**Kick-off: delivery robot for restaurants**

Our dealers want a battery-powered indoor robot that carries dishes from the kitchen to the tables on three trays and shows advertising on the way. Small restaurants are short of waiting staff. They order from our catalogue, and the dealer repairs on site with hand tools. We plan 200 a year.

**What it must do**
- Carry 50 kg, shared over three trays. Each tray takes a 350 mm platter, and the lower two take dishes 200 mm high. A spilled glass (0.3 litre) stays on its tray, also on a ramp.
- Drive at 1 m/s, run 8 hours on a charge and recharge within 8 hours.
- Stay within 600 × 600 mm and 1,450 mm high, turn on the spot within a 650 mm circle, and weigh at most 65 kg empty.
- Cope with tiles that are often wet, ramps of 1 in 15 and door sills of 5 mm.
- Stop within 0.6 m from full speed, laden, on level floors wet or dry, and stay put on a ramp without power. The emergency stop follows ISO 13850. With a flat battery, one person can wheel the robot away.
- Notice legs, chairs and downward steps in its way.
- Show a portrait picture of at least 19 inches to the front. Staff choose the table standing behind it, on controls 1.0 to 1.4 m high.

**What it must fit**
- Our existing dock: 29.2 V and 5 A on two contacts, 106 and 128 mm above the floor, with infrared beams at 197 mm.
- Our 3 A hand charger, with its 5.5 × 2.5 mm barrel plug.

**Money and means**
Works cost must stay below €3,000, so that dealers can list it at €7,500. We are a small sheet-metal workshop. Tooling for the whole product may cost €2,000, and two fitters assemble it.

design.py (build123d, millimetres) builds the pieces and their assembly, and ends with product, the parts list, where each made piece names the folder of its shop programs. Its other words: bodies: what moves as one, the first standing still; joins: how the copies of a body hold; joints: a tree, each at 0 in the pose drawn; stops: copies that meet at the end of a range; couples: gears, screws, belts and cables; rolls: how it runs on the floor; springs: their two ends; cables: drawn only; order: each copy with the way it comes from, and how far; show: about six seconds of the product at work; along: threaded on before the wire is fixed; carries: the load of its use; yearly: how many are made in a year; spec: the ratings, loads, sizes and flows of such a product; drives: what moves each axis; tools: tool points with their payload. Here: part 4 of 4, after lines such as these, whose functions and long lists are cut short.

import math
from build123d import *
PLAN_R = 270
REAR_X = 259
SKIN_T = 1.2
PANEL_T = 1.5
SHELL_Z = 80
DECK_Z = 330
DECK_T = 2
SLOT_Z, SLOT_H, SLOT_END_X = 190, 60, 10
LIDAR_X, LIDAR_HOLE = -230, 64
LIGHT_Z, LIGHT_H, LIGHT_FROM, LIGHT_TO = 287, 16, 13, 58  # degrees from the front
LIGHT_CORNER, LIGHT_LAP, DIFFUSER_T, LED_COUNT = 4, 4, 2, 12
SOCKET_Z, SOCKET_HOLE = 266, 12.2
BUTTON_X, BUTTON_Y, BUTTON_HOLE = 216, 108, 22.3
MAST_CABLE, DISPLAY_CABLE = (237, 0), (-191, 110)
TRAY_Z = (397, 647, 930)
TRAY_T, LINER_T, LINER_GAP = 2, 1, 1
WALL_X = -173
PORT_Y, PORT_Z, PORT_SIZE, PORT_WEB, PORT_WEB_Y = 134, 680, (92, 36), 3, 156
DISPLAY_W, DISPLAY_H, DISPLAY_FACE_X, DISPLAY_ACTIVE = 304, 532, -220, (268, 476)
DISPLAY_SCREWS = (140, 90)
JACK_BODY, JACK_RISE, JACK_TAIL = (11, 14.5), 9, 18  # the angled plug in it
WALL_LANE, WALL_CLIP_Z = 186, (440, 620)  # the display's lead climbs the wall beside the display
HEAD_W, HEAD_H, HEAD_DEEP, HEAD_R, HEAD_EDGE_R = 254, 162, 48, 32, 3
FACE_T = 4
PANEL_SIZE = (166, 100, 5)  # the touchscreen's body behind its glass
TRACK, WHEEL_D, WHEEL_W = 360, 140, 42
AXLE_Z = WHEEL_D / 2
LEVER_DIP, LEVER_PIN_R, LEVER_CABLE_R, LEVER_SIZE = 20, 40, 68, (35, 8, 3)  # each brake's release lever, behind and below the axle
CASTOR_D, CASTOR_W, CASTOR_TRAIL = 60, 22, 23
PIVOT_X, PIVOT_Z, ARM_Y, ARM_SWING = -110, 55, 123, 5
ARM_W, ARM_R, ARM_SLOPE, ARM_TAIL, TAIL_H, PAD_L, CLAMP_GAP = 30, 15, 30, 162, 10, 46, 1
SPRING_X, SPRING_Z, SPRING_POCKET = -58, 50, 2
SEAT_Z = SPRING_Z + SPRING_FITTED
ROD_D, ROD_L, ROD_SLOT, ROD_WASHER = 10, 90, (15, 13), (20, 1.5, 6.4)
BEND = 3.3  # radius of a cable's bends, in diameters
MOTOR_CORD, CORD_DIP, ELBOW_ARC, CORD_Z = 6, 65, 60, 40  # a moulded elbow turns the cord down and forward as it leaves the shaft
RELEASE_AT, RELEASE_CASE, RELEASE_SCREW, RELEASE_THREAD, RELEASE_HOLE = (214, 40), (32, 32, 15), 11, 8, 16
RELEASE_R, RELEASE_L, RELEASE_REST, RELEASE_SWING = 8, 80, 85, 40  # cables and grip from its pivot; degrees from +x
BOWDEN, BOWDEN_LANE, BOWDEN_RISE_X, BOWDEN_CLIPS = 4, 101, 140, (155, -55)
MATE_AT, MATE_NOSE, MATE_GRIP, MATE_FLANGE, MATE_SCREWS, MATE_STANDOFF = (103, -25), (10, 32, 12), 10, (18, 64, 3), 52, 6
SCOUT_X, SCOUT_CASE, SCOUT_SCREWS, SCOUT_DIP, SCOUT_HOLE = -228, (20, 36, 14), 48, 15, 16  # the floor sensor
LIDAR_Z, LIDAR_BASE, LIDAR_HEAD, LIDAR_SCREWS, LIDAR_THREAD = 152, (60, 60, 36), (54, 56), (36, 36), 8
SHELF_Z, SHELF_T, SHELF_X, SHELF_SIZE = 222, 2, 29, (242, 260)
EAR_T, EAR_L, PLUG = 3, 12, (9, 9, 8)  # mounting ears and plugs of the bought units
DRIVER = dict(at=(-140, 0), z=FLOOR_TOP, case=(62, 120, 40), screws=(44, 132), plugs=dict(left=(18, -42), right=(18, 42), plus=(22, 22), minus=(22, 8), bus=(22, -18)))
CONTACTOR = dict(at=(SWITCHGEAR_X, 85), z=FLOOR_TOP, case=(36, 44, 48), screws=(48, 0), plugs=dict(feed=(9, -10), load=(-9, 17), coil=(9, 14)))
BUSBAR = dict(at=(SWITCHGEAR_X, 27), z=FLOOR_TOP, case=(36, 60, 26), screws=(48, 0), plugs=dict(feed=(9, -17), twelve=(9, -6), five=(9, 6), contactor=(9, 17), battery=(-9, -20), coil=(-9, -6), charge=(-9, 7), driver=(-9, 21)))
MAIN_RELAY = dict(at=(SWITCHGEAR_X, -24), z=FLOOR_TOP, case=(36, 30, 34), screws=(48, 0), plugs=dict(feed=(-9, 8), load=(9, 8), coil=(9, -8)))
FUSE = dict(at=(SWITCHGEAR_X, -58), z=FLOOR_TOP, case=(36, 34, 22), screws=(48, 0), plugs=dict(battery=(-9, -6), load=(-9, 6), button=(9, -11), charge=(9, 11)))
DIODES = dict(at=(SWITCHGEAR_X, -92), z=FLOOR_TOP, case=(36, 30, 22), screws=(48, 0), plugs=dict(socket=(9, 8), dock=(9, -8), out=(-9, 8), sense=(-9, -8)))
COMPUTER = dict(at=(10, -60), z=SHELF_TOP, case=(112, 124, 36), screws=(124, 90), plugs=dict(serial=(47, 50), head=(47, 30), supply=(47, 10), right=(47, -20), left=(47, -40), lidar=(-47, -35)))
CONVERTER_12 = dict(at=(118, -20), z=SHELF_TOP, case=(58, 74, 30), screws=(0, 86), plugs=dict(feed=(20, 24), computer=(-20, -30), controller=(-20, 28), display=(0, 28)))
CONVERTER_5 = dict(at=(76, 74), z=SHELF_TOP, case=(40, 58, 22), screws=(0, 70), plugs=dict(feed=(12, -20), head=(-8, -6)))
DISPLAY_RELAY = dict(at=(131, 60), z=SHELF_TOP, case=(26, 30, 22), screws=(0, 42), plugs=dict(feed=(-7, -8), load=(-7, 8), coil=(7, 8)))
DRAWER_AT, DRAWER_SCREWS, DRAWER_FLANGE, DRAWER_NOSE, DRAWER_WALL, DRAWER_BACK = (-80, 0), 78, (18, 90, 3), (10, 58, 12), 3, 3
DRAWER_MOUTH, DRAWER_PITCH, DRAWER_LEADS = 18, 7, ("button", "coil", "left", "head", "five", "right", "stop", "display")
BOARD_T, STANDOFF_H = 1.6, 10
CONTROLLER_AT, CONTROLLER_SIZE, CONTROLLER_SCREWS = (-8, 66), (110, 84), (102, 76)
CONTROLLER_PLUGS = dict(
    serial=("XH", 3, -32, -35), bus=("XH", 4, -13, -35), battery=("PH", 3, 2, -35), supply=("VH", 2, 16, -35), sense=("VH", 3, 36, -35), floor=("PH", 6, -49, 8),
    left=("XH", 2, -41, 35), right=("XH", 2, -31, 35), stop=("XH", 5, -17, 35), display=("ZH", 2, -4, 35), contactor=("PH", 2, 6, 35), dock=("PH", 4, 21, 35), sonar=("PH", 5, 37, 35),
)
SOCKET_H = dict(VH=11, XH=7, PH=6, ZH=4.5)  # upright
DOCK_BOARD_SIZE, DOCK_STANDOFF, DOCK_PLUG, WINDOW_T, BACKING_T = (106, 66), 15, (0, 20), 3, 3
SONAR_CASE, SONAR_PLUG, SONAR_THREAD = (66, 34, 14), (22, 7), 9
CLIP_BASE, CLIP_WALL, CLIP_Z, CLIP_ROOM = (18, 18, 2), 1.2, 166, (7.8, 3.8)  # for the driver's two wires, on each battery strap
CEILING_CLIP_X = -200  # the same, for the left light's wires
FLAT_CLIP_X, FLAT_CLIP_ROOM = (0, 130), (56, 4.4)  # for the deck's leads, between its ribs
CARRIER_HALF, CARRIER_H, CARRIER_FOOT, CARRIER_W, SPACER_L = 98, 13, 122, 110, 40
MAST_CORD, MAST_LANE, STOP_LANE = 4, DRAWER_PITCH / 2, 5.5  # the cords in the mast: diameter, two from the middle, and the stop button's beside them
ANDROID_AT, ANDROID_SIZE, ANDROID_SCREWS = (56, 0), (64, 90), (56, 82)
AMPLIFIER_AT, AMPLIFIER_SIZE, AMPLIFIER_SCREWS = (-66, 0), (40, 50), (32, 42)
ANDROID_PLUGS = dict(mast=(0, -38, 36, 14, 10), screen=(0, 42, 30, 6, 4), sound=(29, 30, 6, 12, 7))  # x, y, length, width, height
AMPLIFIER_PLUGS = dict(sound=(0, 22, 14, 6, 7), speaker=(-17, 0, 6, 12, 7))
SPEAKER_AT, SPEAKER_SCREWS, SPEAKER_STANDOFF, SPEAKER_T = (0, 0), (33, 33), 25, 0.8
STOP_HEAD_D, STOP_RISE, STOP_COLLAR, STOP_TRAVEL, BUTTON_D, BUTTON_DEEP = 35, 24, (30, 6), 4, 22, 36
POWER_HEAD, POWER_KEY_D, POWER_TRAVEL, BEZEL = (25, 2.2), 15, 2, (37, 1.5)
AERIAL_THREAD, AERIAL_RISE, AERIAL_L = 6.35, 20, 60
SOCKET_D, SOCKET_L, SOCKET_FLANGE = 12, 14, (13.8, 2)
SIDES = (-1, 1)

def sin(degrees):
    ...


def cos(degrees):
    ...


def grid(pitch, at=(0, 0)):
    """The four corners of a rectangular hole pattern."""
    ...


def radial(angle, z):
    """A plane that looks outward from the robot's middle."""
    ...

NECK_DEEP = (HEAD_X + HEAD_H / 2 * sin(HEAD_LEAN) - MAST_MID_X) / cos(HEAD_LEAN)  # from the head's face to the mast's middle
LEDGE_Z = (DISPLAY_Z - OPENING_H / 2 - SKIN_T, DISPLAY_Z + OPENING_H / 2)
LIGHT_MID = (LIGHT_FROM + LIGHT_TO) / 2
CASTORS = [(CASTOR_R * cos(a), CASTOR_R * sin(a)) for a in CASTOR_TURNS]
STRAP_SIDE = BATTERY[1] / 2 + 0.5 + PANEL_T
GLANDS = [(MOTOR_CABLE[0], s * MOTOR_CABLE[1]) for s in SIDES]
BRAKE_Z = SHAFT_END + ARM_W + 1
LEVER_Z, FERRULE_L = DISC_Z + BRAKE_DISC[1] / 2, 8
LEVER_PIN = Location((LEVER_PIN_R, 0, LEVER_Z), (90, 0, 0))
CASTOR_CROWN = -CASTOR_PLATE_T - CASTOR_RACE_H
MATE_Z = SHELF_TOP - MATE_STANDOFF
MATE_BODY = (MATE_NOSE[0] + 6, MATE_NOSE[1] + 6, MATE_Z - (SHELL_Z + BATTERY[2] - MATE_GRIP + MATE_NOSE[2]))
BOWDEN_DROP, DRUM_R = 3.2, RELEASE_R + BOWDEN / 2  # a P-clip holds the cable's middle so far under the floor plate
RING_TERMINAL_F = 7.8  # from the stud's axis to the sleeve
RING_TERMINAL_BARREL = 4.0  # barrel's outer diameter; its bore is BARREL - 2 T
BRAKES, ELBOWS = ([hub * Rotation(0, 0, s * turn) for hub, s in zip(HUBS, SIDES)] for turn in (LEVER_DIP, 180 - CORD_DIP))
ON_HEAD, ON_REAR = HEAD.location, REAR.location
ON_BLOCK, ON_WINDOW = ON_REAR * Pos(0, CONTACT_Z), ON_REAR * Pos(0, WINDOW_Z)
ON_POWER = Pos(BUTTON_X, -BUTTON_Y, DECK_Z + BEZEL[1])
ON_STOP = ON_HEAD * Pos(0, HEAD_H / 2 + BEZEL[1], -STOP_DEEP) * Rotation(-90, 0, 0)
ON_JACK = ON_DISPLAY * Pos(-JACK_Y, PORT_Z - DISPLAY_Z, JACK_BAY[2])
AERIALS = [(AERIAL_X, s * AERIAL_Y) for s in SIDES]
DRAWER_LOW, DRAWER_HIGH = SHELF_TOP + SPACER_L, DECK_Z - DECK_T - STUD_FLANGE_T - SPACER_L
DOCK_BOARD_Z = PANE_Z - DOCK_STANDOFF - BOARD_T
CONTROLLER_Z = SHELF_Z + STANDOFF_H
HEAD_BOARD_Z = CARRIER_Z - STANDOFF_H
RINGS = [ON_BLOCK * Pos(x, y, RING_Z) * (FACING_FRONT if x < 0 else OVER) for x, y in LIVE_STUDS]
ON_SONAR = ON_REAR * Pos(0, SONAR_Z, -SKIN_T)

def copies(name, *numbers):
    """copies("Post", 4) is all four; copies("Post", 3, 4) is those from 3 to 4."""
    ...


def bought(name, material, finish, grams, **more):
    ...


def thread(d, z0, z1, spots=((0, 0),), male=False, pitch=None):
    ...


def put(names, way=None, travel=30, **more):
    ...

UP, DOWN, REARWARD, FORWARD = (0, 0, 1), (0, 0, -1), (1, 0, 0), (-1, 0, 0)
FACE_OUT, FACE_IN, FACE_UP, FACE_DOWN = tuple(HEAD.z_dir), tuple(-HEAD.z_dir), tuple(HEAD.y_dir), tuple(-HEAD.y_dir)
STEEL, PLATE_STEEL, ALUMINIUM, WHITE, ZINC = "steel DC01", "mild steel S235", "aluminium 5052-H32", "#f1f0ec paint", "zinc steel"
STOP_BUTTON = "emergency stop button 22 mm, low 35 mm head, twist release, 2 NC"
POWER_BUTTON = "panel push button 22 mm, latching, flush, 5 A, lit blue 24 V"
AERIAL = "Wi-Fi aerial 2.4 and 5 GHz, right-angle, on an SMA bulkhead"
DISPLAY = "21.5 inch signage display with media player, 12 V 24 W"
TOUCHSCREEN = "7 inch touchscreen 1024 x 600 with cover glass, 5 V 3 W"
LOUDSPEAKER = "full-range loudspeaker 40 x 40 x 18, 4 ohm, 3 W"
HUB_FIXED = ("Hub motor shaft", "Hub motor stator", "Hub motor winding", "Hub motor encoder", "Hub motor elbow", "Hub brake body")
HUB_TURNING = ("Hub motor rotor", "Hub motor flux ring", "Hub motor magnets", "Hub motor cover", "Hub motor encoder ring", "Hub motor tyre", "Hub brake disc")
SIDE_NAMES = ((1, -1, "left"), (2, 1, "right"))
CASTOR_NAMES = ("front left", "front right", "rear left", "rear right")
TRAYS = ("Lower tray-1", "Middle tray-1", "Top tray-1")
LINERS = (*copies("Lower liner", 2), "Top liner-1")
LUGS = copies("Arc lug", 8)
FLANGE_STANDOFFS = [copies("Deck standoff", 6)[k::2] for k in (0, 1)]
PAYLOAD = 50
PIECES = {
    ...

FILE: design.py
    "Emergency stop button body": bought(STOP_BUTTON, "PA6", "chrome", 30, threads=thread(BUTTON_D, -14, 0, male=True, pitch=1)),
    "Emergency stop button head": bought(STOP_BUTTON, "PA6", "#a3202a plastic", 10),
    "Emergency stop button nut": bought("panel nut M22 x 1", "brass", "nickel", 5, threads=thread(BUTTON_D, 0, 3, pitch=1)),
    "Power button body": bought(POWER_BUTTON, "stainless steel 304", "stainless steel", 29, threads=thread(BUTTON_D, -14, 0, male=True, pitch=1)),
    "Power button key": bought(POWER_BUTTON, "stainless steel 304", "stainless steel", 4),
    "Power button light": bought(POWER_BUTTON, "PC", "#2b4dff plastic", 0.5),
    "Power button nut": bought("panel nut M22 x 1", "brass", "nickel", 5, threads=thread(BUTTON_D, 0, 3, pitch=1)),
    "Button bezel": bought("bezel ring for a 22 mm push button", "PA6", "white plastic", 1.2),
    "Stop bezel": bought("yellow backing plate 60 x 40 x 1.5 for a 22 mm emergency stop button", "PA6", "#f2c200 plastic", 3.4),
    "Aerial stem": bought(AERIAL, "brass", "brass", 8, threads=thread(AERIAL_THREAD, -10, 0, male=True, pitch=0.706)),
    "Aerial whip": bought(AERIAL, "ABS", "black plastic", 5),
    "Aerial nut": bought("SMA panel nut 1/4-36", "brass", "brass", 0.5, threads=thread(AERIAL_THREAD, 0, 2, pitch=0.706)),
    "Screw cap": bought("push-on cap for an M5 socket head", "LDPE", "white plastic", 0.7),
    "Display case": bought(DISPLAY, "steel", "black paint", 2300, threads=thread(4, 0, 10, grid(DISPLAY_SCREWS))),
    "Display panel": bought(DISPLAY, "LCD panel", "#33363c plastic", 1300),
    "Display plug": bought("right-angle DC barrel plug 5.5 x 2.5, 5 A, moulded on its lead", "PVC", "black plastic", 6),
    "Touchscreen frame": bought(TOUCHSCREEN, "LCD module", "black plastic", 170),
    "Touchscreen panel": bought(TOUCHSCREEN, "LCD panel", "#26252a plastic", 40),
    "Android board": bought("Android interface board, 5 V 4 W", "FR4", "green plastic", 60),
    "Amplifier": bought("class D amplifier module, 5 V 3 W", "FR4", "blue plastic", 12),
    "Loudspeaker frame": bought(LOUDSPEAKER, ZINC, ZINC, 27),
    "Loudspeaker magnet": bought(LOUDSPEAKER, "hard ferrite", "black ferrite", 16),
    "Loudspeaker cone": bought(LOUDSPEAKER, "paper", "black paper", 0.8, flexible=True),
    "Loudspeaker terminals": bought(LOUDSPEAKER, "tinned brass on fibre board", "tin", 0.38),
    "Dock standoff": bought("hexagon standoff M3 x 15, female-female, 5.5 across flats, brass", "brass", "brass", 2.5, threads=thread(3, 0, DOCK_STANDOFF)),
    **{name: bought("hexagon standoff M4 x 40, female-female, 7 across flats, brass", "brass", "brass", 12, threads=thread(4, 0, 10) + thread(4, SPACER_L, SPACER_L - 10)) for name in ("Cover spacer", "Connector spacer")},
    **{name: {"bought": size, "finish": ZINC} for size, names in {
        "ISO4762 M3x8": ("Lidar screw", "Controller screw", "Dock board screw", "Head unit screw"),
        "ISO4762 M4x6": ("Wheel box screw", "Strap screw", "Stand screw"),
        "ISO4762 M4x8": ("Bracket screw with thread lock", "Floor unit screw with thread lock", "Floor sensor screw with nylon patch", "Hood screw with nylon patch", "Shelf unit screw", "Connector screw", "Battery plug screw", "Cover screw"),
        "ISO4762 M4x10": ("Release screw with thread lock",),
        "ISO4762 M5x10": ("Shell screw", "Deck screw", "Hatch screw"),
        "ISO4762 M6x12": ("Castor screw with thread lock",),
        "ISO4762 M6x16": ("Post screw", "Pillar screw"),  # 5 N m
        "ISO4762 M6x20": ("Clamp screw with thread lock", "Cup screw with thread lock"),  # 3 N m
        "ISO4762 M8x55": ("Pivot screw",),  # 15 N m, on the sleeve
        "ISO7380 M6x16": ("Rod screw with thread lock",),  # 4 N m
        "ISO4026 M5x20": ("Adjusting screw with thread lock",),
        "ISO7089 M12": ("Seat washer",),
        "ISO2338 5x10": ("Bracket dowel",),
        "ISO7380 M3x8": ("Sensor screw",),
        "ISO7380 M3x10": ("Window screw",),
        "ISO7380 M4x8": ("Display screw", "Clip screw with nylon patch"),
        "ISO4032 M4": ("Contact nut",),
        "ISO7040 M8": ("Pivot nut",),
        "CLINCH M4": ("Clinch nut",),
        "CLINCH M5": ("Lug nut", "Hatch nut"),
        "CLINCH M6": ("Castor nut",),
        "STANDOFF M4x6": ("Battery plug standoff",),
        "STANDOFF M5x6": ("Deck standoff",),
        "STANDOFF M3x10": ("Shelf standoff", "Head board standoff"),
        "STANDOFF M3x25": ("Loudspeaker standoff",),
    }.items() for name in names},
}


def hub_side(k, names, ring):
    return [f"{name}-{k}" for name in names] + copies(f"Hub bearing {ring} ring", 2 * k - 1, 2 * k)


BODIES, JOINTS, STOPS, SPRINGS, DRIVES, WHEELS, COUPLES = {"frame": ["Floor plate-1"]}, [], [], [], [], [], []
for k, s, side in SIDE_NAMES:
    arm, wheel, suspension = f"{side} arm", f"{side} wheel", f"{side} suspension"
    BODIES[arm] = [f"Swing arm-{k}", f"Axle clamp-{k}", *copies("Pivot bush", 2 * k - 1, 2 * k), *copies("Clamp screw with thread lock", 4 * k - 3, 4 * k), *hub_side(k, HUB_FIXED, "inner")]
    BODIES[wheel] = hub_side(k, HUB_TURNING, "outer")
    JOINTS += [
        {"name": suspension, "type": "hinge", "on": "frame", "moves": arm, "at": [PIVOT_X, s * ARM_Y, PIVOT_Z], "axis": [0, -1, 0], "range": [-ARM_SWING, ARM_SWING]},  # 9.6 mm each way
        {"name": wheel, "type": "hinge", "on": arm, "moves": wheel, "at": [0, s * TRACK / 2, AXLE_Z], "axis": [0, -1, 0]},
    ]
    STOPS += [{"joint": suspension, "at": ARM_SWING, "between": [f"Swing arm-{k}", f"Bump stop-{k}"]}, {"joint": suspension, "at": -ARM_SWING, "between": [f"Swing arm-{k}", f"Droop stop-{k}"]}]
    SPRINGS.append({"copy": f"Spring-{k}", "from": [arm, [SPRING_X, s * ARM_Y, SPRING_Z]], "to": ["frame", [SPRING_X, s * ARM_Y, SEAT_Z]]})
    DRIVES.append({"joint": wheel, "by": [f"Hub motor stator-{k}", f"Hub motor rotor-{k}"], "rated": 5, "peak": 9, "speed": 820, "brake": True})  # 1 m/s; the controller ramps at 0.6 m/s2, and at 0.1 on slopes
    WHEELS.append([wheel, f"Hub motor tyre-{k}"])
    lever, ratio = f"{side} brake lever", RELEASE_R / (LEVER_CABLE_R - LEVER_PIN_R)
    BODIES[lever] = [f"Hub brake lever-{k}"]
    JOINTS.append({"name": lever, "type": "hinge", "on": arm, "moves": lever, "at": list((BRAKES[k - 1] * LEVER_PIN).position), "axis": [-s * sin(LEVER_DIP), 0, -s * cos(LEVER_DIP)], "range": [0, ratio * RELEASE_SWING]})
    COUPLES.append({"follows": lever, "drive": "brake release", "ratio": ratio, "cable": True})
BODIES["brake release"] = ["Brake release lever-1"]
JOINTS.append({"name": "brake release", "type": "hinge", "on": "frame", "moves": "brake release", "at": [*RELEASE_AT, SHELL_Z - RELEASE_CASE[2]], "axis": [0, 0, -1], "range": [0, RELEASE_SWING], "holds_by": ["Brake release lever-1", "Brake release case-1"]})
for k, (name, (x, y)) in enumerate(zip(CASTOR_NAMES, CASTORS), 1):
    fork, wheel = f"{name} swivel", f"{name} castor"
    BODIES[fork], BODIES[wheel] = [f"Castor fork-{k}"], [f"Castor wheel-{k}"]
    JOINTS += [
        {"name": fork, "type": "hinge", "on": "frame", "moves": fork, "at": [x, y, SHELL_Z + CASTOR_CROWN], "axis": [0, 0, 1]},
        {"name": wheel, "type": "hinge", "on": fork, "moves": wheel, "at": [x - CASTOR_TRAIL, y, CASTOR_D / 2], "axis": [0, -1, 0]},
    ]
    WHEELS.append([wheel, f"Castor wheel-{k}"])

for name, copy, place, way, travel in (("stop button", "Emergency stop button head-1", ON_STOP, FACE_DOWN, STOP_TRAVEL), ("power button", "Power button key-1", ON_POWER, DOWN, POWER_TRAVEL)):
    BODIES[name] = [copy]
    JOINTS.append({"name": name, "type": "slide", "on": "frame", "moves": name, "at": list(place.position), "axis": list(way), "range": [0, travel]})

# Seams are TIG welds, ground flush where they show. Those round the trays' floors and up the rims' ends run unbroken and are tried with water,
# as are the housing's and the mast's on the deck, and the head's round the mast's top; other long seams are stitched. The studs are welded by capacitor discharge.
JOINS = [
    *[[name, "Shell-1", "weld"] for name in ("Slot floor-1", "Slot ceiling-1", *LUGS, *copies("Deck flange", 2))],
    *[["Slot wall-1", name, "weld"] for name in ("Slot floor-1", "Slot ceiling-1", "Shell-1")],
    *[[name, "Deck-1", "weld"] for name in ("Mast back-1", "Mast front-1", "Housing wall-1", "Housing skin-1", *copies("Deck rib", 2), *copies("Deck stud", 2))],
    *[[name, "Mast back-1", "weld"] for name in ("Mast front-1", "Mast cap-1")],
    *[[name, "Housing skin-1", "weld"] for name in ("Housing wall-1", *copies("Window ledge", 2), "Top tray-1")],
    *[[name, "Housing wall-1", "weld"] for name in copies("Window ledge", 2)],
    *[[tray, name, "weld"] for tray in TRAYS for name in ("Housing wall-1", "Mast front-1", "Mast back-1")],
    *[[rim, name, "weld"] for k, rim in enumerate(copies("Tray rim", 6)) for name in (TRAYS[k // 2], "Mast back-1", "Housing skin-1")],
    *[[rim, name, "weld"] for rim, tray in zip(copies("Front rim", 2), TRAYS) for name in (tray, "Housing wall-1")],
    *[[name, "Head face-1", "weld"] for name in ("Head band-1", *copies("Neck gusset", 2), *copies("Head stud", 4))],
    *[[name, "Head band-1", "weld"] for name in (*copies("Neck gusset", 2), "Mast back-1", "Mast front-1")],
    *[[stud, f"Contact strip-{k % 2 + 1}", "weld"] for k, stud in enumerate(copies("Contact stud", 4))],
    *[[liner, tray, "rests"] for liner, tray in zip(LINERS, TRAYS)],
    *[[f"{name}-{k + 1}", f"{host}-{k // 2 + 1}", "press"] for name, host in (("Pivot bush", "Swing arm"), ("Bracket dowel", "Pivot bracket")) for k in range(4)],
    *[[f"Droop stop-{k}", f"Spring rod-{k}", "press"] for k in (1, 2)],  # rubber, stretched over the rod
    *[[f"Cup circlip-{k}", f"Spring cup-{k}", "snap"] for k in (1, 2)],
    *[[nut, "Floor plate-1", "press"] for nut in copies("Castor nut", 16) + copies("Hatch nut", 4)],
    *[[nut, lug, "press"] for nut, lug in zip(copies("Lug nut", 8), LUGS)],
    *[[standoff, f"Deck flange-{k}", "press"] for k, standoffs in enumerate(FLANGE_STANDOFFS, 1) for standoff in standoffs],
    ["Display plug-1", "Display case-1", "press"],  # the socket's sprung contacts grip its barrel
    *[[f"{name} grommet-1", host, "press"] for name, host in (("Neck", "Head band-1"), ("Mast", "Deck-1"), ("Deck", "Deck-1"), ("Ledge", "Window ledge-1"))],
    *[[name, "Lower tray-1", "press"] for name in copies("Access plug", 6)],
    *[[name, "Shelf-1", "press"] for name in (*copies("Clinch nut", 10), *copies("Shelf standoff", 4), *copies("Battery plug standoff", 2))],
    *[[name, "Head carrier-1", "press"] for name in (*copies("Head board standoff", 8), *copies("Loudspeaker standoff", 4))],
    *[[f"Screw cap-{k}", f"Deck screw-{k}", "press"] for k in range(1, 7)],
    *[[f"{a}-{k}", f"{b}-{k}", "glue"] for a, b in (("Strap pad", "Battery strap"), ("Cable clip", "Battery strap"), ("Light strip", "Diffuser")) for k in (1, 2)],
    ["Wire saddle-1", "Shelf-1", "glue"], ["Cable clip-3", "Slot ceiling-1", "glue"],
    *[[name, "Housing wall-1", "glue"] for name in copies("Cable clip", 4, 5)],
    *[[name, "Deck-1", "glue"] for name in copies("Flat clip", 2)],
    *[["Deck seal-1", name, "glue"] for name in copies("Deck flange", 2)],
    *[[name, "Shell-1", "glue"] for name in copies("Diffuser", 2)],  # acrylic transfer tape, whose thickness isn't drawn
    ["Touchscreen frame-1", "Head face-1", "glue"],  # transfer tape round its glass, whose thickness isn't drawn
]


def aside(name, steps, way=None, travel=30, **more):
    """A group that is built on the bench, and then put in."""
    return [{"group": name, "steps": steps}, put(f"@{name}", way, travel, **more)]


def suspension_steps(k, s, side):
    out, inward = (0, s, 0), (0, -s, 0)
    return [
        *aside(f"{side} cup", [put(f"Spring cup-{k}"), put(copies("Adjusting screw with thread lock", 2 * k - 1, 2 * k), UP)], DOWN, 60),
        put(f"Cup circlip-{k}", UP, 55), put(f"Seat washer-{k}", DOWN, 90), put(f"Spring-{k}", DOWN, 90),
        *aside(f"{side} drive", [
            put(f"Swing arm-{k}"),
            put(f"Pivot bush-{2 * k - 1}", (0, -1, 0), 14), put(f"Pivot bush-{2 * k}", (0, 1, 0), 14), put(f"Pivot sleeve-{k}", inward, 40),
            put(hub_side(k, HUB_FIXED, "inner") + hub_side(k, HUB_TURNING, "outer") + [f"Hub brake lever-{k}"], UP),
            put(f"Axle clamp-{k}", UP), put(copies("Clamp screw with thread lock", 4 * k - 3, 4 * k), UP),
            *aside(f"{side} bracket", [put(f"Pivot bracket-{k}"), put(copies("Bracket dowel", 2 * k - 1, 2 * k), UP, 12)], UP, 40),
            put(f"Pivot screw-{k}", inward, 60), put(f"Pivot nut-{k}", out, 15),
        ], DOWN, 90),
        put(copies("Bracket screw with thread lock", 4 * k - 3, 4 * k), UP),
        # The arm is screwed on hanging, its spring slack, and is clamped up at mid travel. Only then does its slot pass the rod, which comes from below with its droop stop.
        # The set screws are set with a scale under the wheel
        *aside(f"{side} rod", [put(f"Spring rod-{k}"), *[put(f"{name}-{k}", DOWN) for name in ("Droop stop", "Rod washer", "Rod screw with thread lock")]], DOWN, ROD_L),
        put(f"Cup screw with thread lock-{k}", UP),
    ]


def tray_steps(k, tray):
    """Floor and rims lie flush on the bench and are welded; the tray then comes down the mast's front, and its tab enters the slot."""
    rims = [put(f"Tray rim-{2 * k - 1}", (0, -1, 0)), put(f"Tray rim-{2 * k}", (0, 1, 0))]
    return aside(f"tray {k}", [put(tray), *rims, *[put(f"Front rim-{k}", UP)] * (tray != TRAYS[-1])], path=[[-2, 0, 0], [0, 0, 800]])


# For service: the fuses lie behind their cover under the floor plate. With the robot on trestles the battery comes out below on its hatch, and unplugs itself.
# The display's plug is drawn through the port, and then its four screws free it.
# The six deck screws free the tray frame, which unplugs itself as it is lifted and leaves all electrics open from above.
# Shell and tray frame, with its head, are powder-coated after their last weld and before their first fitting, and each cable is laid as its units go in; neither is a step here
ORDER = [
    put("Floor plate-1"), put(copies("Castor nut", 16) + copies("Hatch nut", 4), UP),
    *[put([f"Castor {part}-{k}" for part in ("plate", "fork", "wheel")], DOWN) for k in range(1, 5)],
    put(copies("Castor screw with thread lock", 16), DOWN, 14),
    put(copies("Bump stop", 2), DOWN),
    *[step for side in SIDE_NAMES for step in suspension_steps(*side)],
    put(["Brake release case-1", "Brake release lever-1"], DOWN), put(copies("Release screw with thread lock", 2), UP),
    put(copies("P-clip", 3), DOWN), put(copies("Clip screw with nylon patch", 3), DOWN),
    put(copies("Cord hood", 2), UP), put(copies("Hood screw with nylon patch", 4), UP),
    put(copies("Cable gland", 2), UP), put(copies("Gland nut", 2), DOWN),
    put(copies("Wheel box", 2), UP, 70), put(copies("Wheel box screw", 4), UP),
    put("Floor sensor-1", DOWN), put(copies("Floor sensor screw with nylon patch", 2), DOWN),
    put(["Servo driver-1", "Motor contactor-1", "Distribution block-1", "Main relay-1", "Fuse block-1", "Charge diodes-1"], UP),
    put(copies("Floor unit screw with thread lock", 14), UP),
    *aside("lidar", [put("Lidar stand-1"), put("Lidar-1", UP), put(copies("Lidar screw", 4), DOWN)], UP), put(copies("Stand screw", 4), UP),
    *[step for k in (1, 2) for step in aside(f"strap {k}", [put(f"Battery strap-{k}"), put(f"Strap pad-{k}", DOWN, 140), put(f"Cable clip-{k}", (0, 1, 0), 10)], UP, 140)],
    put(copies("Strap screw", 4), UP),
    put(copies("Post", 4) + copies("Pillar", 2), UP), put(copies("Post screw", 4) + copies("Pillar screw", 2), DOWN),
    *aside("shelf", [
        put("Shelf-1"), put(copies("Clinch nut", 10) + copies("Shelf standoff", 4), DOWN), put(copies("Battery plug standoff", 2), UP),
        put("Battery plug-1", DOWN), put(copies("Battery plug screw", 2), DOWN),
        put(["Computer-1", "12 V converter-1", "5 V converter-1", "Display relay-1", "Controller board-1", "Wire saddle-1", *copies("Connector spacer", 2)], UP),
        put(copies("Shelf unit screw", 10) + copies("Controller screw", 4), UP),
        put(copies("Connector screw", 2), DOWN), put("Deck socket-1", UP), put(copies("Connector screw", 3, 4), UP),
    ], UP),
    put(copies("Post screw", 5, 8), UP),
    *aside("shell", [
        put("Shell-1"),
        *aside("slot", [put("Slot floor-1"), put("Slot wall-1", UP), put("Slot ceiling-1", UP)], FORWARD, 290),
        # The lugs are welded with the floor plate as their jig, and the flanges with the deck, which sets the seal's room
        *[step for k, lug in enumerate(LUGS, 1) for step in aside(f"lug {k}", [put(lug), put(f"Lug nut-{k}", UP)], DOWN)],
        *[step for k, standoffs in enumerate(FLANGE_STANDOFFS, 1) for step in aside(f"flange {k}", [put(f"Deck flange-{k}"), put(standoffs, DOWN)], UP)],
        put(["Deck seal-1", "Cable clip-3"], UP, 80),
        *[put(f"{name}-{k}", (cos(LIGHT_MID), -s * sin(LIGHT_MID), 0)) for name in ("Diffuser", "Light strip") for k, s, _ in SIDE_NAMES],
        put("Window gasket-1", FORWARD), put("Dock window-1", FORWARD), put(copies("Window screw", 4), REARWARD), put(copies("Dock standoff", 4), FORWARD),
        put("Dock board-1", FORWARD), put(copies("Dock board screw", 4), FORWARD),
        put("Charging socket-1", REARWARD), put("Socket nut-1", FORWARD),
        put("Charging block-1", REARWARD),
        *[step for k in (1, 2) for step in aside(f"contact {k}", [put(f"Contact strip-{k}"), put([f"Contact stud-{k}", f"Contact stud-{k + 2}"], FORWARD)], REARWARD)],
        put("Backing plate-1", FORWARD), put(copies("Contact nut", 4), FORWARD),
        *[put([f"Ring terminal-{k}", f"Ring terminal sleeve-{k}"], FORWARD) for k in (1, 2)], put(copies("Contact nut", 5, 8), FORWARD),
        put("Ultrasonic sensor-1", FORWARD), put(copies("Sensor screw", 2), REARWARD),
    ], UP, 290),
    put(copies("Shell screw", 8), DOWN),  # the shell's leads are now plugged in from above
    *aside("tray frame", [
        put("Mast front-1"),
        *[step for k, tray in enumerate(TRAYS, 1) for step in tray_steps(k, tray)],
        put("Housing wall-1", FORWARD, 110), put("Mast back-1", UP, 850), put("Mast cap-1", UP),
        *aside("deck", [put("Deck-1"), put(copies("Deck rib", 2) + copies("Deck stud", 2), DOWN)], DOWN),
        put(copies("Window ledge", 2), FORWARD), put("Housing skin-1", FORWARD, 110),
        *aside("head", [put("Head face-1"), put(copies("Head stud", 4), FACE_IN), put("Head band-1", FACE_IN, 50), put(copies("Neck gusset", 2), FACE_UP, 10)], FACE_UP),
        put("Neck grommet-1", FACE_UP, 14), put(copies("Cable clip", 4, 5), path=[[-1, 0, 0], [0, -70, 0], [-110, 0, 0]]),
        put(["Mast grommet-1", "Deck grommet-1", *copies("Flat clip", 2), *copies("Connector spacer", 3, 4)], DOWN), put("Ledge grommet-1", UP),
        put("Deck plug-1", DOWN), put(copies("Connector screw", 5, 6), DOWN),
        put("Button bezel-1", UP, 10), put("Stop bezel-1", FACE_UP, 10),
        put(["Power button body-1", "Power button key-1", "Power button light-1"], path=[[0, 0, 40], [70, 0, 0]]), put("Power button nut-1", DOWN, 40),
        put(["Emergency stop button body-1", "Emergency stop button head-1"], FACE_UP, 40), put("Emergency stop button nut-1", FACE_DOWN, 40),  # the head is still open at its back
        *[put([f"Aerial stem-{k}", f"Aerial whip-{k}"], path=[[0, 0, 14], [110, 0, 0]]) for k in (1, 2)], put(copies("Aerial nut", 2), DOWN),
    ], UP, 80),
    put(copies("Deck screw", 6), UP, 14), put(copies("Screw cap", 6), UP, 10), put(copies("Access plug", 6), DOWN, 10),  # the driver passes through the lowest tray
    put(["Display case-1", "Display panel-1"], FORWARD, 110), put(copies("Display screw", 4), REARWARD),
    put("Display plug-1", REARWARD, 40),  # it has hung out of the port until now
    put("Top liner-1", path=[[0, 0, 20], [-300, 0, 0]]), put(copies("Lower liner", 2), path=[[0, 0, 20], [0, -520, 0]]),
    put(["Touchscreen frame-1", "Touchscreen panel-1"], FACE_OUT),
    *aside("carrier", [
        put("Head carrier-1"), put(copies("Head board standoff", 8) + copies("Loudspeaker standoff", 4), FACE_OUT),
        put(["Android board-1", "Amplifier-1"], FACE_IN), put([f"Loudspeaker {part}-1" for part in ("frame", "magnet", "cone", "terminals")], FACE_IN),
        put(copies("Head unit screw", 12), FACE_IN),
    ], FACE_IN, 60),
    put(copies("Spacer washer", 4), FACE_IN, 50), put(copies("Cover spacer", 4), FACE_IN, 50), put("Head cover-1", FACE_IN), put(copies("Cover screw", 4), FACE_IN),
    put("Battery-1", DOWN, 130), put("Battery hatch-1", DOWN), put(copies("Hatch screw", 4), DOWN),
]


# Cables


def lead(d, colour, *corners, rides=(), ends_on="frame", bend=BEND):
    """A cable in straight runs, with a bend at each corner; rides names the bodies that carry its first corners."""
    points = [Vector(corner) for corner in corners]
    ways = [(b - a).normalized() for a, b in zip(points, points[1:])]
    bodies = [*rides, *["frame"] * len(points)]
    through = [(bodies[0], points[0], ways[0])]
    for body, corner, a, b in zip(bodies[1:], points[1:], ways, ways[1:]):
        half, r = a.get_angle(b) / 2, bend * d
        leg = r * sin(half) / cos(half)
        through += [(body, corner, a)] if a == b else [(body, corner - a * leg, a), (body, corner + (b - a).normalized() * (r / cos(half) - r), (a + b).normalized()), (body, corner + b * leg, b)]
    through.append((ends_on, points[-1], ways[-1]))
    return {"d": d, "finish": f"{colour} plastic", "through": [[body, [round(c, 2) for c in at], [round(c, 4) for c in way]] for body, at, way in through]}


def hop(d, colour, start, end, z, *via):
    """A cable that leaves and arrives upright, and runs level at z in between."""
    return lead(d, colour, start, *[(p[0], p[1], z) for p in (start, *via, end)], end)


def plug(unit, name):
    x, y = unit["plugs"][name]
    return (unit["at"][0] + x, unit["at"][1] + y, unit["z"] + unit["case"][2] + PLUG[2])


def socket(name):
    """On the controller board."""
    series, _, x, y = CONTROLLER_PLUGS[name]
    return (CONTROLLER_AT[0] + x, CONTROLLER_AT[1] + y, CONTROLLER_Z + BOARD_T + SOCKET_H[series])


def spots(frame, *points):
    return [tuple((frame * Pos(point)).position) for point in points]


def above(point, z):
    return (point[0], point[1], z)


def from_battery(d, colour, dy, z, end):
    """From the plug under the shelf, down in front of the switchgear and level at z."""
    start = pin(MATE_LEADS, dy=dy)
    return lead(d, colour, start, pin(start, dx=30), above(pin(start, dx=30), z), above(end, z), end)


def motor_cord(k, s, side):
    """Out of the shaft, down through its elbow, forward under the arm's pivot, and up through the gland."""
    (x, y), lane_y = GLANDS[k - 1], s * (ARM_Y - ARM_W / 2 - BEND * MOTOR_CORD)
    low = ((CORD_Z - AXLE_Z) * cos(CORD_DIP) / sin(CORD_DIP), lane_y, CORD_Z)
    return lead(MOTOR_CORD, "black", (0, s * (ARM_Y - ARM_W / 2 + 4), AXLE_Z), (0, lane_y, AXLE_Z), low, (x, y, CORD_Z), (x, y, MOTOR_LEVEL), above(plug(DRIVER, side), MOTOR_LEVEL), plug(DRIVER, side), rides=[f"{side} arm"] * 3)


def bowden(k, s, side):
    """From a brake's lever through its ferrule, inward behind the arm, up to the floor plate, and through the P-clips into the release."""
    start, ferrule = spots(BRAKES[k - 1], *[(LEVER_CABLE_R, 0, z) for z in (LEVER_Z - LEVER_SIZE[2] / 2, BRAKE_Z)])
    x, y, level = RELEASE_AT[0] + s * RELEASE_R, s * BOWDEN_LANE, SHELL_Z - BOWDEN_DROP
    into = [(x, RELEASE_AT[1] + s * reach, level) for reach in (RELEASE_CASE[1] / 2, RELEASE_R)]
    return lead(BOWDEN, "black", start, ferrule, (start[0], y, start[2]), (BOWDEN_RISE_X, y, level), (x, y, level), *into, rides=(f"{side} brake lever", *[f"{side} arm"] * 2), ends_on="brake release", bend=6)


def to_display():
    """Up through deck and ledge, and through the wall's clips; the loop over the port lets its plug be drawn out."""
    start, (end,), x = (DRAWER_AT[0], lane("display"), DRAWER_HIGH + DRAWER_BACK), spots(ON_JACK, (-JACK_TAIL, 0, -JACK_RISE)), WALL_X - PANEL_T - CLIP_BASE[2] - CLIP_ROOM[1] / 2
    low, high, down = LEDGE_Z[0] + 30, PORT_Z + 65, (end[0], DISPLAY_W / 2 + 7)
    return lead(SUPPLY_CORD, "black", start, above(start, RIB_LEVEL), (*DISPLAY_CABLE, RIB_LEVEL), (*DISPLAY_CABLE, low), (x, WALL_LANE, low), (x, WALL_LANE, high), (*down, high), (*down, PORT_Z), end)


def lane(name):
    """The y of a lead in the deck's connector."""
    return DRAWER_AT[1] + (DRAWER_LEADS.index(name) - (len(DRAWER_LEADS) - 1) / 2) * DRAWER_PITCH


def from_deck_socket(d, colour, name, z, end, *via):
    """Down from the socket, up behind it, and level at z."""
    start = (DRAWER_AT[0], lane(name), DRAWER_LOW - DRAWER_BACK)
    low = above(start, start[2] - 14)
    return lead(d, colour, start, low, pin(low, dx=28), *[above(p, z) for p in (pin(low, dx=28), *via, end)], end)


def from_deck_plug(d, colour, name, *onward):
    """Up from the plug, and rearward through the clips under the deck."""
    start = (DRAWER_AT[0], lane(name), DRAWER_HIGH + DRAWER_BACK)
    return lead(d, colour, start, above(start, CLIP_LEVEL), (FLAT_CLIP_X[1] + 15, start[1], CLIP_LEVEL), *onward)


def to_deck_fitting(d, colour, name, dip_x, z, end):
    """Down under the deck's rib, and up into a button or aerial."""
    return from_deck_plug(d, colour, name, (dip_x, lane(name), z), above(end, z), end)


def to_rear(d, colour, name, z, end, riser_x):
    """From the controller board, behind the shelf and down to a plug that looks forward."""
    start = socket(name)
    return lead(d, colour, start, above(start, z), (SHELF_END_X, start[1], z), (riser_x, end[1], z), (riser_x, *end[1:]), end)


def light_leads(name, angle, z, *via):
    """Two wires, from the pins of a socket to an end of a strip."""
    (x, y, top), end = socket(name), radial(angle, LIGHT_Z).location
    back = PLAN_R - SKIN_T - DIFFUSER_T - 5
    return [lead(THIN_WIRE, colour, (x + off, y, top), (x + off, y, z + off), *[pin(p, off, -off) for p in via], *spots(end, (0, off, back - 50), (0, off, back))) for colour, off in (("red", -1.25), ("black", 1.25))]


def up_the_mast(colour, name, side):
    """Through the deck's and the neck's grommets, and over the gusset to the Android board."""
    deep, plug_x, turn_y, dip = side * MAST_LANE - NECK_DEEP, ANDROID_AT[0] + 3 + side * 7, -60, DECK_Z - 20
    neck = spots(ON_HEAD, (0, -HEAD_H / 2 - 12, deep), (0, turn_y, deep), *[(plug_x, y, ANDROID_SOCKETS["mast"][2]) for y in (turn_y, -ANDROID_SIZE[1] / 2)])
    return from_deck_plug(MAST_CORD, colour, name, (200, lane(name), dip), *[(MAST_CABLE[0], lane(name), level) for level in (dip, TRAY_Z[2])], *neck)


def to_stop_button():
    """Under the deck's other leads into the mast, and up between amplifier and loudspeaker."""
    x, lane_x, deep, turn_y, tags = MAST_CABLE[0] + STOP_LANE, -33, -23, -60, HEAD_H / 2 + BEZEL[1] - BUTTON_DEEP
    neck = [(-STOP_LANE, y, -NECK_DEEP) for y in (-HEAD_H / 2 - 12, turn_y)]
    onward = spots(ON_HEAD, *neck, (lane_x, turn_y, deep), (lane_x, 9, deep), (-4, 38, deep), (-4, tags, deep))
    return from_deck_plug(MAST_CORD, "orange", "stop", (190, lane("stop"), BUTTON_LEVEL), *[(x, 0, level) for level in (BUTTON_LEVEL, TRAY_Z[2])], *onward)


def pin(point, dx=0, dy=0):
    """One of two wires in a plug."""
    return (point[0] + dx, point[1] + dy, point[2])


def from_socket(colour, side, z):
    """From the charging socket, down past the dock board to the diodes."""
    start, end = (REAR_X - SOCKET_L, 2 * side, SOCKET_Z), pin(plug(DIODES, "socket"), dy=2 * side)
    return lead(CHARGE_WIRE, colour, start, (226, *start[1:]), (226, end[1], z), above(end, z), end)


POWER_WIRE, CHARGE_WIRE, THIN_WIRE, SUPPLY_CORD, SIGNAL_CORD, PAIR, COAX = 3.6, 3, 1.6, 4, 3.5, 2.5, 2.5  # outside diameters
SHELF_END_X, SIDE_LANE = SHELF_X + SHELF_SIZE[0] / 2, STRAP_SIDE + CLIP_BASE[2] + CLIP_ROOM[1] / 2
CLIP_LEVEL, CEILING_LEVEL = DECK_Z - DECK_T - CLIP_BASE[2] - FLAT_CLIP_ROOM[1] / 2, SLOT_Z + SLOT_H + SKIN_T + CLIP_BASE[2] + CLIP_ROOM[1] / 2
RIB_LEVEL, BUTTON_LEVEL, MOTOR_LEVEL = 304, 280, 154
POWER_TAGS = (BUTTON_X, -BUTTON_Y, DECK_Z + BEZEL[1] - BUTTON_DEEP)
ANDROID_SOCKETS = {name: (ANDROID_AT[0] - x, y, HEAD_BOARD_Z - BOARD_T - h / 2) for name, (x, y, _, _, h) in ANDROID_PLUGS.items()}
AMPLIFIER_SOCKETS = {name: (AMPLIFIER_AT[0] - x, y, HEAD_BOARD_Z - BOARD_T - h / 2) for name, (x, y, _, _, h) in AMPLIFIER_PLUGS.items()}
RING_WIRES = [spots(ring, (RING_TERMINAL_F + 4, 0, RING_TERMINAL_BARREL / 2), (40, 0, RING_TERMINAL_BARREL / 2)) for ring in RINGS]
DOCK_PINS = [pin(plug(DIODES, "dock"), dy=2 * s) for s in SIDES]
LIDAR_PLUG = (LIDAR_X + LIDAR_BASE[0] / 2 + PLUG[2], 0, LIDAR_Z + LIDAR_BASE[2] / 3)
MATE_LEADS = (MATE_AT[0] + MATE_BODY[0] / 2, MATE_AT[1], MATE_Z - (MATE_FLANGE[2] + MATE_BODY[2]) / 2)

# Rails
#   25.6 V  battery (30 A protection board, 40 A fuse) > its plug > 30 A fuse > main relay > distribution block; 4 mm2
#           > motor contactor > servo driver: 12 A rated, 24 A peak for both wheels, and 0.3 A for the two brakes; 4 mm2
#           battery > 1 A fuse > power button > main relay's coil and the button's lit ring, 0.1 A > minus of the distribution block
#   12 V    12 V converter, 10 A: computer 1 A, controller board 1 A; > display relay > display 2 A
#   5 V     5 V converter, 5 A: Android board, touchscreen and amplifier 2 A, up the mast
#   5 V and 3.3 V on the controller board, 0.2 A: its chips, the dock board, the ultrasonic and the floor sensor
#   29.2 V  5 A from the dock's contact strips, or 3 A from the hand charger's socket > charge diodes > 7.5 A fuse > battery; 1.5 mm2
#           Nothing flows back to strips or socket, and the battery charges with the robot switched off or flat.
#           On the dock the controller switches the display and the contactor off: about 1 A is left, and a charge takes 6 h
# Loads and inputs
#   hub motors (3 phases, Hall sensors, encoder, brake)  servo driver, one cord each. Springs close the brakes whenever it loses its enable or
#                                                        its supply: 8 N m stop the laden robot in 0.41 m (0.46 on wet tiles, mu 0.3), and hold it on 5 degrees (6.3 N m, mu 0.27)
#   brake release                                        its NC contact lies in series with the contactor's coil
#   servo driver, battery's gauge                        controller board: CAN; the driver also its enable
#   stop button                                          two NC contacts: one feeds the contactor's coil, the other the driver's enable
#   motor contactor, display relay, light strips         low-side switches of the controller board, a pair each
#   dock board, ultrasonic sensor, floor sensor          inputs of the controller board, which carries the inertial sensor
#   volts on the strips and on the socket                charge diodes > controller board: it knows that it is docked, and doesn't drive while plugged in
#   lidar, Android board, controller board               computer: USB, Ethernet, RS-232; its Wi-Fi has a coax to each aerial
#   touchscreen, amplifier and loudspeaker               Android board
# All leads are as long as drawn. Those of deck, housing and head pass through the deck's connector
CABLES = [
    from_battery(POWER_WIRE, "red", -10, 146, plug(FUSE, "battery")),
    from_battery(POWER_WIRE, "black", 0, 146, plug(BUSBAR, "battery")),
    lead(SIGNAL_CORD, "violet", pin(MATE_LEADS, 0, 10), pin(MATE_LEADS, 15, 10), (158, 17, MATE_LEADS[2]), (158, 17, 270), (15, 17, 270), above(socket("battery"), 270), socket("battery")),
    hop(POWER_WIRE, "red", plug(FUSE, "load"), plug(MAIN_RELAY, "feed"), 140),
    hop(POWER_WIRE, "red", plug(MAIN_RELAY, "load"), plug(BUSBAR, "feed"), 140),
    hop(POWER_WIRE, "red", plug(BUSBAR, "contactor"), plug(CONTACTOR, "feed"), 154),
    hop(POWER_WIRE, "red", plug(CONTACTOR, "load"), plug(DRIVER, "plus"), CLIP_Z - 2, (138, SIDE_LANE), (-92, SIDE_LANE)),
    hop(POWER_WIRE, "black", plug(BUSBAR, "driver"), plug(DRIVER, "minus"), CLIP_Z + 2, (138, SIDE_LANE), (-92, SIDE_LANE)),
    *[cable(*side) for cable in (motor_cord, bowden) for side in SIDE_NAMES],
    # Power button: a fused feed, a cord to the relay's coil that also lights the ring, and the coil's return
    from_deck_socket(THIN_WIRE, "red", "button", 304, plug(FUSE, "button")),
    from_deck_socket(SIGNAL_CORD, "grey", "coil", 304, pin(plug(MAIN_RELAY, "coil"), dx=2)),
    hop(THIN_WIRE, "black", pin(plug(MAIN_RELAY, "coil"), dx=-2.5), plug(BUSBAR, "coil"), 154),
    # 12 V and 5 V
    hop(SUPPLY_CORD, "red", plug(BUSBAR, "twelve"), plug(CONVERTER_12, "feed"), 280),
    hop(SUPPLY_CORD, "red", plug(BUSBAR, "five"), plug(CONVERTER_5, "feed"), 278),
    hop(SUPPLY_CORD, "yellow", plug(CONVERTER_12, "computer"), plug(COMPUTER, "supply"), 284),
    hop(SUPPLY_CORD, "yellow", plug(CONVERTER_12, "controller"), socket("supply"), 280),
    hop(SUPPLY_CORD, "yellow", plug(CONVERTER_12, "display"), plug(DISPLAY_RELAY, "feed"), 286),
    from_deck_socket(SUPPLY_CORD, "yellow", "display", 298, plug(DISPLAY_RELAY, "load")),
    from_deck_socket(MAST_CORD, "orange", "five", 292, plug(CONVERTER_5, "head")),
    # Charging
    lead(CHARGE_WIRE, "red", *RING_WIRES[0], (215, DOCK_PINS[0][1], 140), above(DOCK_PINS[0], 140), DOCK_PINS[0]),
    lead(CHARGE_WIRE, "black", *RING_WIRES[1], (205, 55, 150), (205, DOCK_PINS[1][1], 150), above(DOCK_PINS[1], 150), DOCK_PINS[1]),
    from_socket("red", -1, 158), from_socket("black", 1, 158),
    hop(CHARGE_WIRE, "red", pin(plug(DIODES, "out"), dx=2), plug(FUSE, "charge"), 132),
    hop(CHARGE_WIRE, "black", pin(plug(DIODES, "out"), dx=-2), plug(BUSBAR, "charge"), 164),
    hop(SIGNAL_CORD, "white", plug(DIODES, "sense"), socket("sense"), 298),
    # Controller board
    hop(SIGNAL_CORD, "grey", socket("serial"), plug(COMPUTER, "serial"), 286),
    hop(SIGNAL_CORD, "violet", socket("bus"), plug(DRIVER, "bus"), 262, (-40, 55), (-105, 55)),
    from_deck_socket(SIGNAL_CORD, "orange", "stop", 304, socket("stop")),
    hop(PAIR, "blue", socket("contactor"), pin(plug(CONTACTOR, "coil"), dx=-2), 272),
    hop(PAIR, "blue", (*RELEASE_AT, SHELL_Z + PLUG[2]), pin(plug(CONTACTOR, "coil"), dx=2), 164),
    hop(PAIR, "green", socket("display"), plug(DISPLAY_RELAY, "coil"), 290),
    to_rear(SIGNAL_CORD, "grey", "dock", 264, *spots(ON_WINDOW, (*DOCK_PLUG, DOCK_BOARD_Z - SOCKET_H["XH"])), 212),
    to_rear(SIGNAL_CORD, "grey", "sonar", 258, *spots(ON_SONAR, (*SONAR_PLUG, -SONAR_CASE[2] - PLUG[2])), 220),
    lead(SIGNAL_CORD, "grey", (SCOUT_X, 0, SHELL_Z + PLUG[2]), (SCOUT_X, 0, 138), (-150, 16, 138), (-150, 16, 270), above(socket("floor"), 270), socket("floor")),
    *light_leads("left", 180 + LIGHT_FROM + 3, 280, (-150, 70, 280), *[(CEILING_CLIP_X, y, CEILING_LEVEL) for y in (50, -25)]),
    *light_leads("right", 180 - LIGHT_TO + 3, LIGHT_Z),
    # Computer
    lead(SUPPLY_CORD, "black", LIDAR_PLUG, (-150, *LIDAR_PLUG[1:]), (-150, 0, 284), above(plug(COMPUTER, "lidar"), 284), plug(COMPUTER, "lidar")),
    from_deck_socket(COAX, "black", "left", 286, plug(COMPUTER, "left")),
    from_deck_socket(COAX, "black", "right", 280, plug(COMPUTER, "right")),
    from_deck_socket(MAST_CORD, "blue", "head", 292, plug(COMPUTER, "head")),
    # Under the deck
    to_deck_fitting(THIN_WIRE, "red", "button", 165, BUTTON_LEVEL, pin(POWER_TAGS, dx=-5)),
    to_deck_fitting(SIGNAL_CORD, "grey", "coil", 180, BUTTON_LEVEL, pin(POWER_TAGS, dx=3)),
    to_stop_button(),
    *[to_deck_fitting(COAX, "black", side, 200, RIB_LEVEL, (*at, DECK_Z - 10)) for at, (_, _, side) in zip(AERIALS, SIDE_NAMES)],
    up_the_mast("blue", "head", -1), up_the_mast("orange", "five", 1),
    to_display(),
]
# Head: a flat cable round the carrier's edge, the sound cable over the loudspeaker, and a wire to each of its tags
x, y, z = ANDROID_SOCKETS["screen"]

CABLES.append(lead(1, "white", *spots(ON_HEAD, (x, y + 3, z), (x, CARRIER_W / 2 + 6, z), (x, CARRIER_W / 2 + 6, -FACE_T - 1.5), (x, PANEL_SIZE[1] / 2, -FACE_T - 1.5))))
(x, y, z), (u, v, _) = ANDROID_SOCKETS["sound"], AMPLIFIER_SOCKETS["sound"]
CABLES.append(lead(PAIR, "grey", *spots(ON_HEAD, (x - 3, y, z), (10, y, z), (-10, y + 12, z), (u, y + 12, z), (u, v + 3, z))))
x, y, z = AMPLIFIER_SOCKETS["speaker"]
for s, colour in zip(SIDES, ("black", "red")):
    CABLES.append(lead(1.2, colour, *spots(ON_HEAD, (x + 3, -2 * s, z), (-34 - 2 * s, -2 * s, z), (-34 - 2 * s, -28 - 2 * s, z), (3 * s, -28 - 2 * s, z), (3 * s, SPEAKER_AT[1] - 17, z))))

product = {
    "name": "Restaurant food delivery robot with three trays and an advertising display",
    "yearly": 200,
    "pieces": PIECES,
    "bodies": BODIES,
    "joins": JOINS,
    "joints": JOINTS,
    "stops": STOPS,
    "couples": COUPLES,
    "springs": SPRINGS,
    "drives": DRIVES,
    "rolls": {"along": [-1, 0, 0], "wheels": WHEELS},
    "tools": [{"on": tray, "at": [0, 0, z + TRAY_T], "payload_kg": round(PAYLOAD / len(TRAYS), 1)} for tray, z in zip(TRAYS, TRAY_Z)],
    "carries": [{"on": list(TRAYS), "newtons": round(PAYLOAD * 9.81)}],
    "cables": CABLES,
    "order": ORDER,
    "show": [
        {"move": {"power button": POWER_TRAVEL}, "light": True, "seconds": 0.5},
        {"move": {"roll": -250}, "seconds": 1},
        {"move": {"roll": -150, **{f"{name} swivel": 180 for name in CASTOR_NAMES}}, "seconds": 0.8},
        {"move": {"roll": 400}, "seconds": 1.5},
        {"move": {"roll": 480, "left suspension": 3, "right suspension": 3}, "seconds": 0.3},
        {"move": {"roll": 560, "left suspension": 0, "right suspension": 0}, "seconds": 0.3},
        {"move": {"roll": 1000}, "seconds": 1.5},
    ],
    "spec": {"size": [540, 500, 1320], "grams": 56000, "volts": 25.6, "watts": 76, "run_hours": 8},
}
